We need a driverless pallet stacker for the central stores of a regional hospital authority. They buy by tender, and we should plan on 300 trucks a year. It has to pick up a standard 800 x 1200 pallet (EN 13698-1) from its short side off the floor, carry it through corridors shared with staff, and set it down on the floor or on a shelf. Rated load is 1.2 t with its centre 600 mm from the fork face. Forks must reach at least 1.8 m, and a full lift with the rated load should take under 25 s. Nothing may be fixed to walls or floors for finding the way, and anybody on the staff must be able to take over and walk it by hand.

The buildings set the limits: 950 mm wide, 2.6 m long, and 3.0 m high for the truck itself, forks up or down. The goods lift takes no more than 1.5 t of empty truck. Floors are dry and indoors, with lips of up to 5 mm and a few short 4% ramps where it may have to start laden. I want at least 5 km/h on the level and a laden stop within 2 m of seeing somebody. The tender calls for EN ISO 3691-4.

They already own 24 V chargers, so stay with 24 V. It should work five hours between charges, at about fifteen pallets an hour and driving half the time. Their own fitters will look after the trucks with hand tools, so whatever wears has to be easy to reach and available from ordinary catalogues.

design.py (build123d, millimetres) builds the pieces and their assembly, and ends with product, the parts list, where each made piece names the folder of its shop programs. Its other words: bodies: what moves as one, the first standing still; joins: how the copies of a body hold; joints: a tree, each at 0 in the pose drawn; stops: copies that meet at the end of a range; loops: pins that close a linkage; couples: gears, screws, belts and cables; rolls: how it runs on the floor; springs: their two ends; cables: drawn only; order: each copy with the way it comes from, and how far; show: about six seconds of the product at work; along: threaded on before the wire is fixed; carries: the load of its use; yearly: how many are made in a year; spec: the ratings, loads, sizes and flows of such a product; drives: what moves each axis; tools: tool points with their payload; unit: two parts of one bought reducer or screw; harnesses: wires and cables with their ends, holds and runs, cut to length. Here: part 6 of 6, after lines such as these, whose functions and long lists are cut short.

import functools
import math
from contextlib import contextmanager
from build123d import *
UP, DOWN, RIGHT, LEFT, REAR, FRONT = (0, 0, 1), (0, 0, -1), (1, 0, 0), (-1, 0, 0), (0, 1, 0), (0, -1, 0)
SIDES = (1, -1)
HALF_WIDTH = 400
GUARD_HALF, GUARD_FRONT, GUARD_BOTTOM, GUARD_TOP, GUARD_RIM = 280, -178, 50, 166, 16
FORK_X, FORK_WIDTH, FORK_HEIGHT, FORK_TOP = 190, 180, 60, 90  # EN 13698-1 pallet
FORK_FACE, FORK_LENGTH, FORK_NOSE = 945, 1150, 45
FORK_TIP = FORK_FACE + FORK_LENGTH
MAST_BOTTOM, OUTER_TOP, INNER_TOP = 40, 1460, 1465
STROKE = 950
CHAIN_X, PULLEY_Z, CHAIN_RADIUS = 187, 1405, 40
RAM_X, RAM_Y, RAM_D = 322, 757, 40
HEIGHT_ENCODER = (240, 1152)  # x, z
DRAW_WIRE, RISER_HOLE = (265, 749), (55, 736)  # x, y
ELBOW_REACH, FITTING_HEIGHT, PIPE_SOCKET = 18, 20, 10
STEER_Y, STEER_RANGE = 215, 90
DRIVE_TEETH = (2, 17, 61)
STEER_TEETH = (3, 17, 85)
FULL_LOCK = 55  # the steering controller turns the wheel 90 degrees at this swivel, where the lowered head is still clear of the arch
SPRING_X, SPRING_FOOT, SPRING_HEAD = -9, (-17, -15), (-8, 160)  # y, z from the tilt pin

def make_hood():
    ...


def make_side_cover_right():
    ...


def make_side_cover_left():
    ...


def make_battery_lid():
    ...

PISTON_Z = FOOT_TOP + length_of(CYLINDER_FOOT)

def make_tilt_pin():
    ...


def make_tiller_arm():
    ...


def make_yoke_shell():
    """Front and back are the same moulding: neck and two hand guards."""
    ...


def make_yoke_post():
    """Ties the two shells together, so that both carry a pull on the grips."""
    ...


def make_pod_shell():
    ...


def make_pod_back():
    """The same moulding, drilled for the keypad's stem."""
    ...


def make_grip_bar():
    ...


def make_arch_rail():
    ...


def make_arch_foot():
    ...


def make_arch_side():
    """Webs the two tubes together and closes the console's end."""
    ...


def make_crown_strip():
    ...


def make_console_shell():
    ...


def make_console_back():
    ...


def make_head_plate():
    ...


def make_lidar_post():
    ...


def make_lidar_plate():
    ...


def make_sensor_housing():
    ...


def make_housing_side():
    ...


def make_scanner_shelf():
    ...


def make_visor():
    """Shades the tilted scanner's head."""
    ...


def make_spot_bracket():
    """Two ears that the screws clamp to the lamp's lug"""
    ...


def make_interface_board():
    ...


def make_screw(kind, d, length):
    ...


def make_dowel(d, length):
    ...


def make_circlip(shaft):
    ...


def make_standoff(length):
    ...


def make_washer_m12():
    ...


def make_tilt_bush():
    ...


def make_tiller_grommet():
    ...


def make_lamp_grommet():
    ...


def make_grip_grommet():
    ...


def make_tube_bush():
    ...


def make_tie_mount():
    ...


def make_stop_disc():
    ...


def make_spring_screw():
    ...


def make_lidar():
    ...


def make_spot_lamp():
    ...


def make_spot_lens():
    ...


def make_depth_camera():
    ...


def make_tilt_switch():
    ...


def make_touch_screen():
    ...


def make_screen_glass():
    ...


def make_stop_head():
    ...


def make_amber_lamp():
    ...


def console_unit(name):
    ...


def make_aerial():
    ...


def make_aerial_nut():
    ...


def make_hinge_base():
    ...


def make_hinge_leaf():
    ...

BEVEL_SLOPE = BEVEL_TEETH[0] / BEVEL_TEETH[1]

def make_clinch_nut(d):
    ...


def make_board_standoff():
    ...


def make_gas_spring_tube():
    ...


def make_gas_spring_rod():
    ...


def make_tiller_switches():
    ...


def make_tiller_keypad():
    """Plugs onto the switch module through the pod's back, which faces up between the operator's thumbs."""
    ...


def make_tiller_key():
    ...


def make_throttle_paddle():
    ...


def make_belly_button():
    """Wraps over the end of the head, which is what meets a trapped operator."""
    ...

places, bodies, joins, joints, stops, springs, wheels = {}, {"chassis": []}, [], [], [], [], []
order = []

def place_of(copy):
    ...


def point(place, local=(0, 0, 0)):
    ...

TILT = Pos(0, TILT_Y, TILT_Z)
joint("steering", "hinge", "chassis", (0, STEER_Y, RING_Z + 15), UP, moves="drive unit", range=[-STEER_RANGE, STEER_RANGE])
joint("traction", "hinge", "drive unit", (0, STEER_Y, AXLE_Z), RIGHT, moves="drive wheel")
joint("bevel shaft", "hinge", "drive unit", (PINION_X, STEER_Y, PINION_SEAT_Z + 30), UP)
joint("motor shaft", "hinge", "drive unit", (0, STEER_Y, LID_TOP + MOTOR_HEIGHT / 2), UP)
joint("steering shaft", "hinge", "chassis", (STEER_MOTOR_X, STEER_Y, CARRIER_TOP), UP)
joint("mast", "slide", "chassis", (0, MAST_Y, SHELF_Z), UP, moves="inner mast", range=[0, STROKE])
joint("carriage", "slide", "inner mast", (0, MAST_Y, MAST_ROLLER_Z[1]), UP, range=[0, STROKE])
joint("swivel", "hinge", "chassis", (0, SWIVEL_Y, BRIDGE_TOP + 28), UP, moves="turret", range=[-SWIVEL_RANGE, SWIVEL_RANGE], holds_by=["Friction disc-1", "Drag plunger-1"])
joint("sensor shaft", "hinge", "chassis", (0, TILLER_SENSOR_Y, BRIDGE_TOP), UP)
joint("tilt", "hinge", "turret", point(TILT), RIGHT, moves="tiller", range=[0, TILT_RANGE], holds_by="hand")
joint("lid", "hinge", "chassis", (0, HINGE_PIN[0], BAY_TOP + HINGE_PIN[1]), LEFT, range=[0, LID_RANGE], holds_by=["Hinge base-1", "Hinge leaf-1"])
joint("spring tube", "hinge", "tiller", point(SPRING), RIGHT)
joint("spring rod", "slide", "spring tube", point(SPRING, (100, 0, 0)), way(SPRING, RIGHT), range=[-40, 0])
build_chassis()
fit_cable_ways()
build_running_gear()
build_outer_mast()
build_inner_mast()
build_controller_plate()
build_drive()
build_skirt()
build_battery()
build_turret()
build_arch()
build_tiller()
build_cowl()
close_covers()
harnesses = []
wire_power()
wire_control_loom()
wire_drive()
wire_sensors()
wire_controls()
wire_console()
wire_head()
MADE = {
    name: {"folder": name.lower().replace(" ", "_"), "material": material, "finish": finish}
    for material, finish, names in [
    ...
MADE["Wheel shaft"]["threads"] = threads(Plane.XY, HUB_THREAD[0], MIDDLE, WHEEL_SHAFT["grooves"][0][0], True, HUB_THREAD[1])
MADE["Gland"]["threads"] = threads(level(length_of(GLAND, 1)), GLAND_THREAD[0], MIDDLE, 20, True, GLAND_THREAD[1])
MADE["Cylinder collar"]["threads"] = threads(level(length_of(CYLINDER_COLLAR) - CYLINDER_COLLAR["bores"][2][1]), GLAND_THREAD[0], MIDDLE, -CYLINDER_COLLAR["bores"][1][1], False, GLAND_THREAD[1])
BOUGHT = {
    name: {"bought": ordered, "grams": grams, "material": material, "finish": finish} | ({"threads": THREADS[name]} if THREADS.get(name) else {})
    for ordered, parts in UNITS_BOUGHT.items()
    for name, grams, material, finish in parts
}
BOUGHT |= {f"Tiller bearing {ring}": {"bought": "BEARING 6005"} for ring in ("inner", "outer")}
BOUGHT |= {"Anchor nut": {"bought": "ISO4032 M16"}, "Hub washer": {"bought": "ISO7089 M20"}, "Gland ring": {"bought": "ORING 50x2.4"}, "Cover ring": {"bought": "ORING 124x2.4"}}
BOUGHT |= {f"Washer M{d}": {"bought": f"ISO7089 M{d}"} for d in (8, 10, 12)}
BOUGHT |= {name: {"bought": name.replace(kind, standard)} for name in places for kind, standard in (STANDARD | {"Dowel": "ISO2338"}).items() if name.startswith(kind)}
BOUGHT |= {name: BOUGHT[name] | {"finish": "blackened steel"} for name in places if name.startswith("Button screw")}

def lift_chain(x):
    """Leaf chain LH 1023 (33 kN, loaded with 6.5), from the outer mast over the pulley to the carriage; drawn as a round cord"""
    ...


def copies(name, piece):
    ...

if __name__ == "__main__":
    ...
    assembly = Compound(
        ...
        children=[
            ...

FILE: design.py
            *copies("Crown strip", make_crown_strip()),  # Crown strip
            *copies("Arch rail", make_arch_rail()),  # Arch rail
            *copies("Arch foot", make_arch_foot()),  # Arch foot
            *copies("Arch side", make_arch_side()),  # Arch side
            *copies("Console shell", make_console_shell()),  # Console shell
            *copies("Clinch nut M5", make_clinch_nut(5)),  # Clinch nut M5
            *copies("Head plate", make_head_plate()),  # Head plate
            *copies("Sensor housing", make_sensor_housing()),  # Sensor housing
            *copies("Housing side", make_housing_side()),  # Housing side
            *copies("Scanner shelf", make_scanner_shelf()),  # Scanner shelf
            *copies("Lidar post", make_lidar_post()),  # Lidar post
            *copies("Lidar plate", make_lidar_plate()),  # Lidar plate
            *copies("Clinch nut M4", make_clinch_nut(4)),  # Clinch nut M4
            *copies("Tube bush", make_tube_bush()),  # Tube bush
            *copies("Grip grommet", make_grip_grommet()),  # Grip grommet
            *copies("Touch screen", make_touch_screen()),  # Touch screen
            *copies("Screen glass", make_screen_glass()),  # Screen glass
            *copies("Stop disc", make_stop_disc()),  # Stop disc
            *copies("Stop head", make_stop_head()),  # Stop head
            *copies("Amber lamp", make_amber_lamp()),  # Amber lamp
            *copies("Computer", console_unit("Computer")),  # Computer
            *copies("Network switch", console_unit("Network switch")),  # Network switch
            *copies("Aerial", make_aerial()),  # Aerial
            *copies("Aerial nut", make_aerial_nut()),  # Aerial nut
            *copies("Board standoff", make_board_standoff()),  # Board standoff
            *copies("Interface board", make_interface_board()),  # Interface board
            *copies("Cap screw M3x6", make_screw("Cap screw", 3, 6)),  # Cap screw M3x6
            *copies("Washer M12", make_washer_m12()),  # Washer M12
            *copies("Hexagon bolt M12x25", make_screw("Hexagon bolt", 12, 25)),  # Hexagon bolt M12x25
            *copies("Lidar", make_lidar()),  # Lidar
            *copies("Visor", make_visor()),  # Visor
            *copies("Depth camera", make_depth_camera()),  # Depth camera
            *copies("Lamp grommet", make_lamp_grommet()),  # Lamp grommet
            *copies("Spot bracket", make_spot_bracket()),  # Spot bracket
            *copies("Button screw M6x10", make_screw("Button screw", 6, 10)),  # Button screw M6x10
            *copies("Spot lamp", make_spot_lamp()),  # Spot lamp
            *copies("Spot lens", make_spot_lens()),  # Spot lens
            *copies("Gas spring tube", make_gas_spring_tube()),  # Gas spring tube
            *copies("Gas spring rod", make_gas_spring_rod()),  # Gas spring rod
            *copies("Spring screw", make_spring_screw()),  # Spring screw
            *copies("Tiller arm", make_tiller_arm()),  # Tiller arm
            *copies("Tilt bush", make_tilt_bush()),  # Tilt bush
            *copies("Tilt switch", make_tilt_switch()),  # Tilt switch
            *copies("Tilt pin", make_tilt_pin()),  # Tilt pin
            *copies("Circlip 16", make_circlip(16)),  # Circlip 16
            *copies("Dowel 8x80", make_dowel(8, 80)),  # Dowel 8x80
            *copies("Yoke shell", make_yoke_shell()),  # Yoke shell
            *copies("Yoke post", make_yoke_post()),  # Yoke post
            *copies("Tiller switches", make_tiller_switches()),  # Tiller switches
            *copies("Grip bar", make_grip_bar()),  # Grip bar
            *copies("Set screw M5x8", make_screw("Set screw", 5, 8)),  # Set screw M5x8
            *copies("Throttle paddle", make_throttle_paddle()),  # Throttle paddle
            *copies("Tiller grommet", make_tiller_grommet()),  # Tiller grommet
            *copies("Pod shell", make_pod_shell()),  # Pod shell
            *copies("Pod back", make_pod_back()),  # Pod back
            *copies("Tiller keypad", make_tiller_keypad()),  # Tiller keypad
            *copies("Horn button", make_tiller_key()),  # Horn button
            *copies("Lift button", make_tiller_key()),  # Lift button
            *copies("Lower button", make_tiller_key()),  # Lower button
            *copies("Belly button", make_belly_button()),  # Belly button
            *copies("Console back", make_console_back()),  # Console back
            *copies("Standoff M6x18", make_standoff(18)),  # Standoff M6x18
            *copies("Side cover right", make_side_cover_right()),  # Side cover right
            *copies("Side cover left", make_side_cover_left()),  # Side cover left
            *copies("Battery lid", make_battery_lid()),  # Battery lid
            *copies("Hinge leaf", make_hinge_leaf()),  # Hinge leaf
            *copies("Hinge base", make_hinge_base()),  # Hinge base
            *copies("Hood", make_hood()),  # Hood
            *copies("Tie mount", make_tie_mount()),  # Tie mount
        ]
    )

product = {
    "name": "Driverless pallet stacker, 1.2 t",
    "yearly": 300,
    "pieces": MADE | BOUGHT,
    "bodies": bodies,
    "joins": joins,  # the welds are MAG fillets, 5 mm where the plate allows; screws in metal take medium thread locker
    "joints": joints,
    "stops": stops,
    "springs": springs,
    "loops": [{"between": ["spring rod", "turret"], "at": point(TILT, (SPRING_X, *SPRING_FOOT)), "axis": RIGHT}],
    "couples": [
        {"follows": "bevel shaft", "drive": "traction", "ratio": 1 / BEVEL_SLOPE, "between": ["Bevel pinion-1", "Crown wheel-1"], "unit": True},  # a matched pair without a case of its own
        {"follows": "motor shaft", "drive": "bevel shaft", "ratio": -DRIVE_TEETH[2] / DRIVE_TEETH[1], "between": ["Motor pinion-1", "Reduction gear-1"]},
        {"follows": "steering shaft", "drive": "steering", "ratio": -STEER_TEETH[2] / STEER_TEETH[1], "between": ["Steering pinion-1", "Ring gear-1"]},
        {"follows": "sensor shaft", "drive": "swivel", "ratio": -1, "between": ["Sensor gear-1", "Tiller gear-1"]},
        {"follows": "carriage", "drive": "mast", "ratio": 1, "cable": True},  # by the two leaf chains
    ],
    "rolls": {"along": FRONT, "wheels": wheels, "driven_by": "traction"},
    "drives": [
        {"joint": "traction", "by": ["Traction motor-1", "Traction rotor-1"], "rated": 95, "peak": 247, "speed": 830, "brake": True},  # 23.9 : 1 at 92%: 1.5 kW at 3310 rpm, which is 6 km/h, and 11.25 N m at the start
        {"joint": "steering", "by": ["Steering gearmotor-1", "Steering output-1"], "rated": 150, "peak": 300, "speed": 75},
        {"joint": "mast", "by": ["Cylinder barrel-1", "Ram-1"], "rated": 30000, "peak": 32700, "speed": 50, "brake": True},  # both rams at 119 and 130 bar; seated valves, not a brake, hold the load
    ],
    "tools": [{"on": "Fork-1", "at": (0, FORK_FACE + 600, FORK_TOP), "payload_kg": 1200}],
    "carries": [{"on": ["Fork-1", "Fork-2"], "newtons": 11800}],
    "cables": [
        *[lift_chain(s * CHAIN_X) for s in SIDES],
        {"d": 1, "finish": "steel", "through": [["chassis", (*DRAW_WIRE, HEIGHT_ENCODER[1] + 43), UP], ["inner mast", (*DRAW_WIRE, INNER_TOP - 12), UP]]},
    ],
    "harnesses": harnesses,
    "order": order,
    "show": [
        {"move": {"traction": -360}, "seconds": 1.2},
        {"move": {"mast": STROKE}, "seconds": 2},
        {"move": {"mast": 60}, "seconds": 1.4},
        {"move": {"traction": 0}, "seconds": 1.2},
        {"move": {"tilt": 40, "swivel": FULL_LOCK, "steering": STEER_RANGE}, "seconds": 1},
        {"move": {"swivel": -FULL_LOCK, "steering": -STEER_RANGE}, "seconds": 1.4},
        {"move": {"tilt": 0, "swivel": 0, "steering": 0, "mast": 0}, "seconds": 1},
    ],
    "spec": {
        "size": [2 * HALF_WIDTH, FORK_TIP - GUARD_FRONT, None],
        "grams": 1200000,
        "volts": 24,
        "loads": [{"in": "Cylinder barrel-1", "bar": 130}],
        "flows": [{"of": "oil", "bar": 130, "in": point(place_of("Hose nipple-1"), (0, 0, FITTING_HEIGHT - 2)), "out": (s * RAM_X, RAM_Y, PISTON_Z - 10), "bore": 5} for s in SIDES],
    },
}
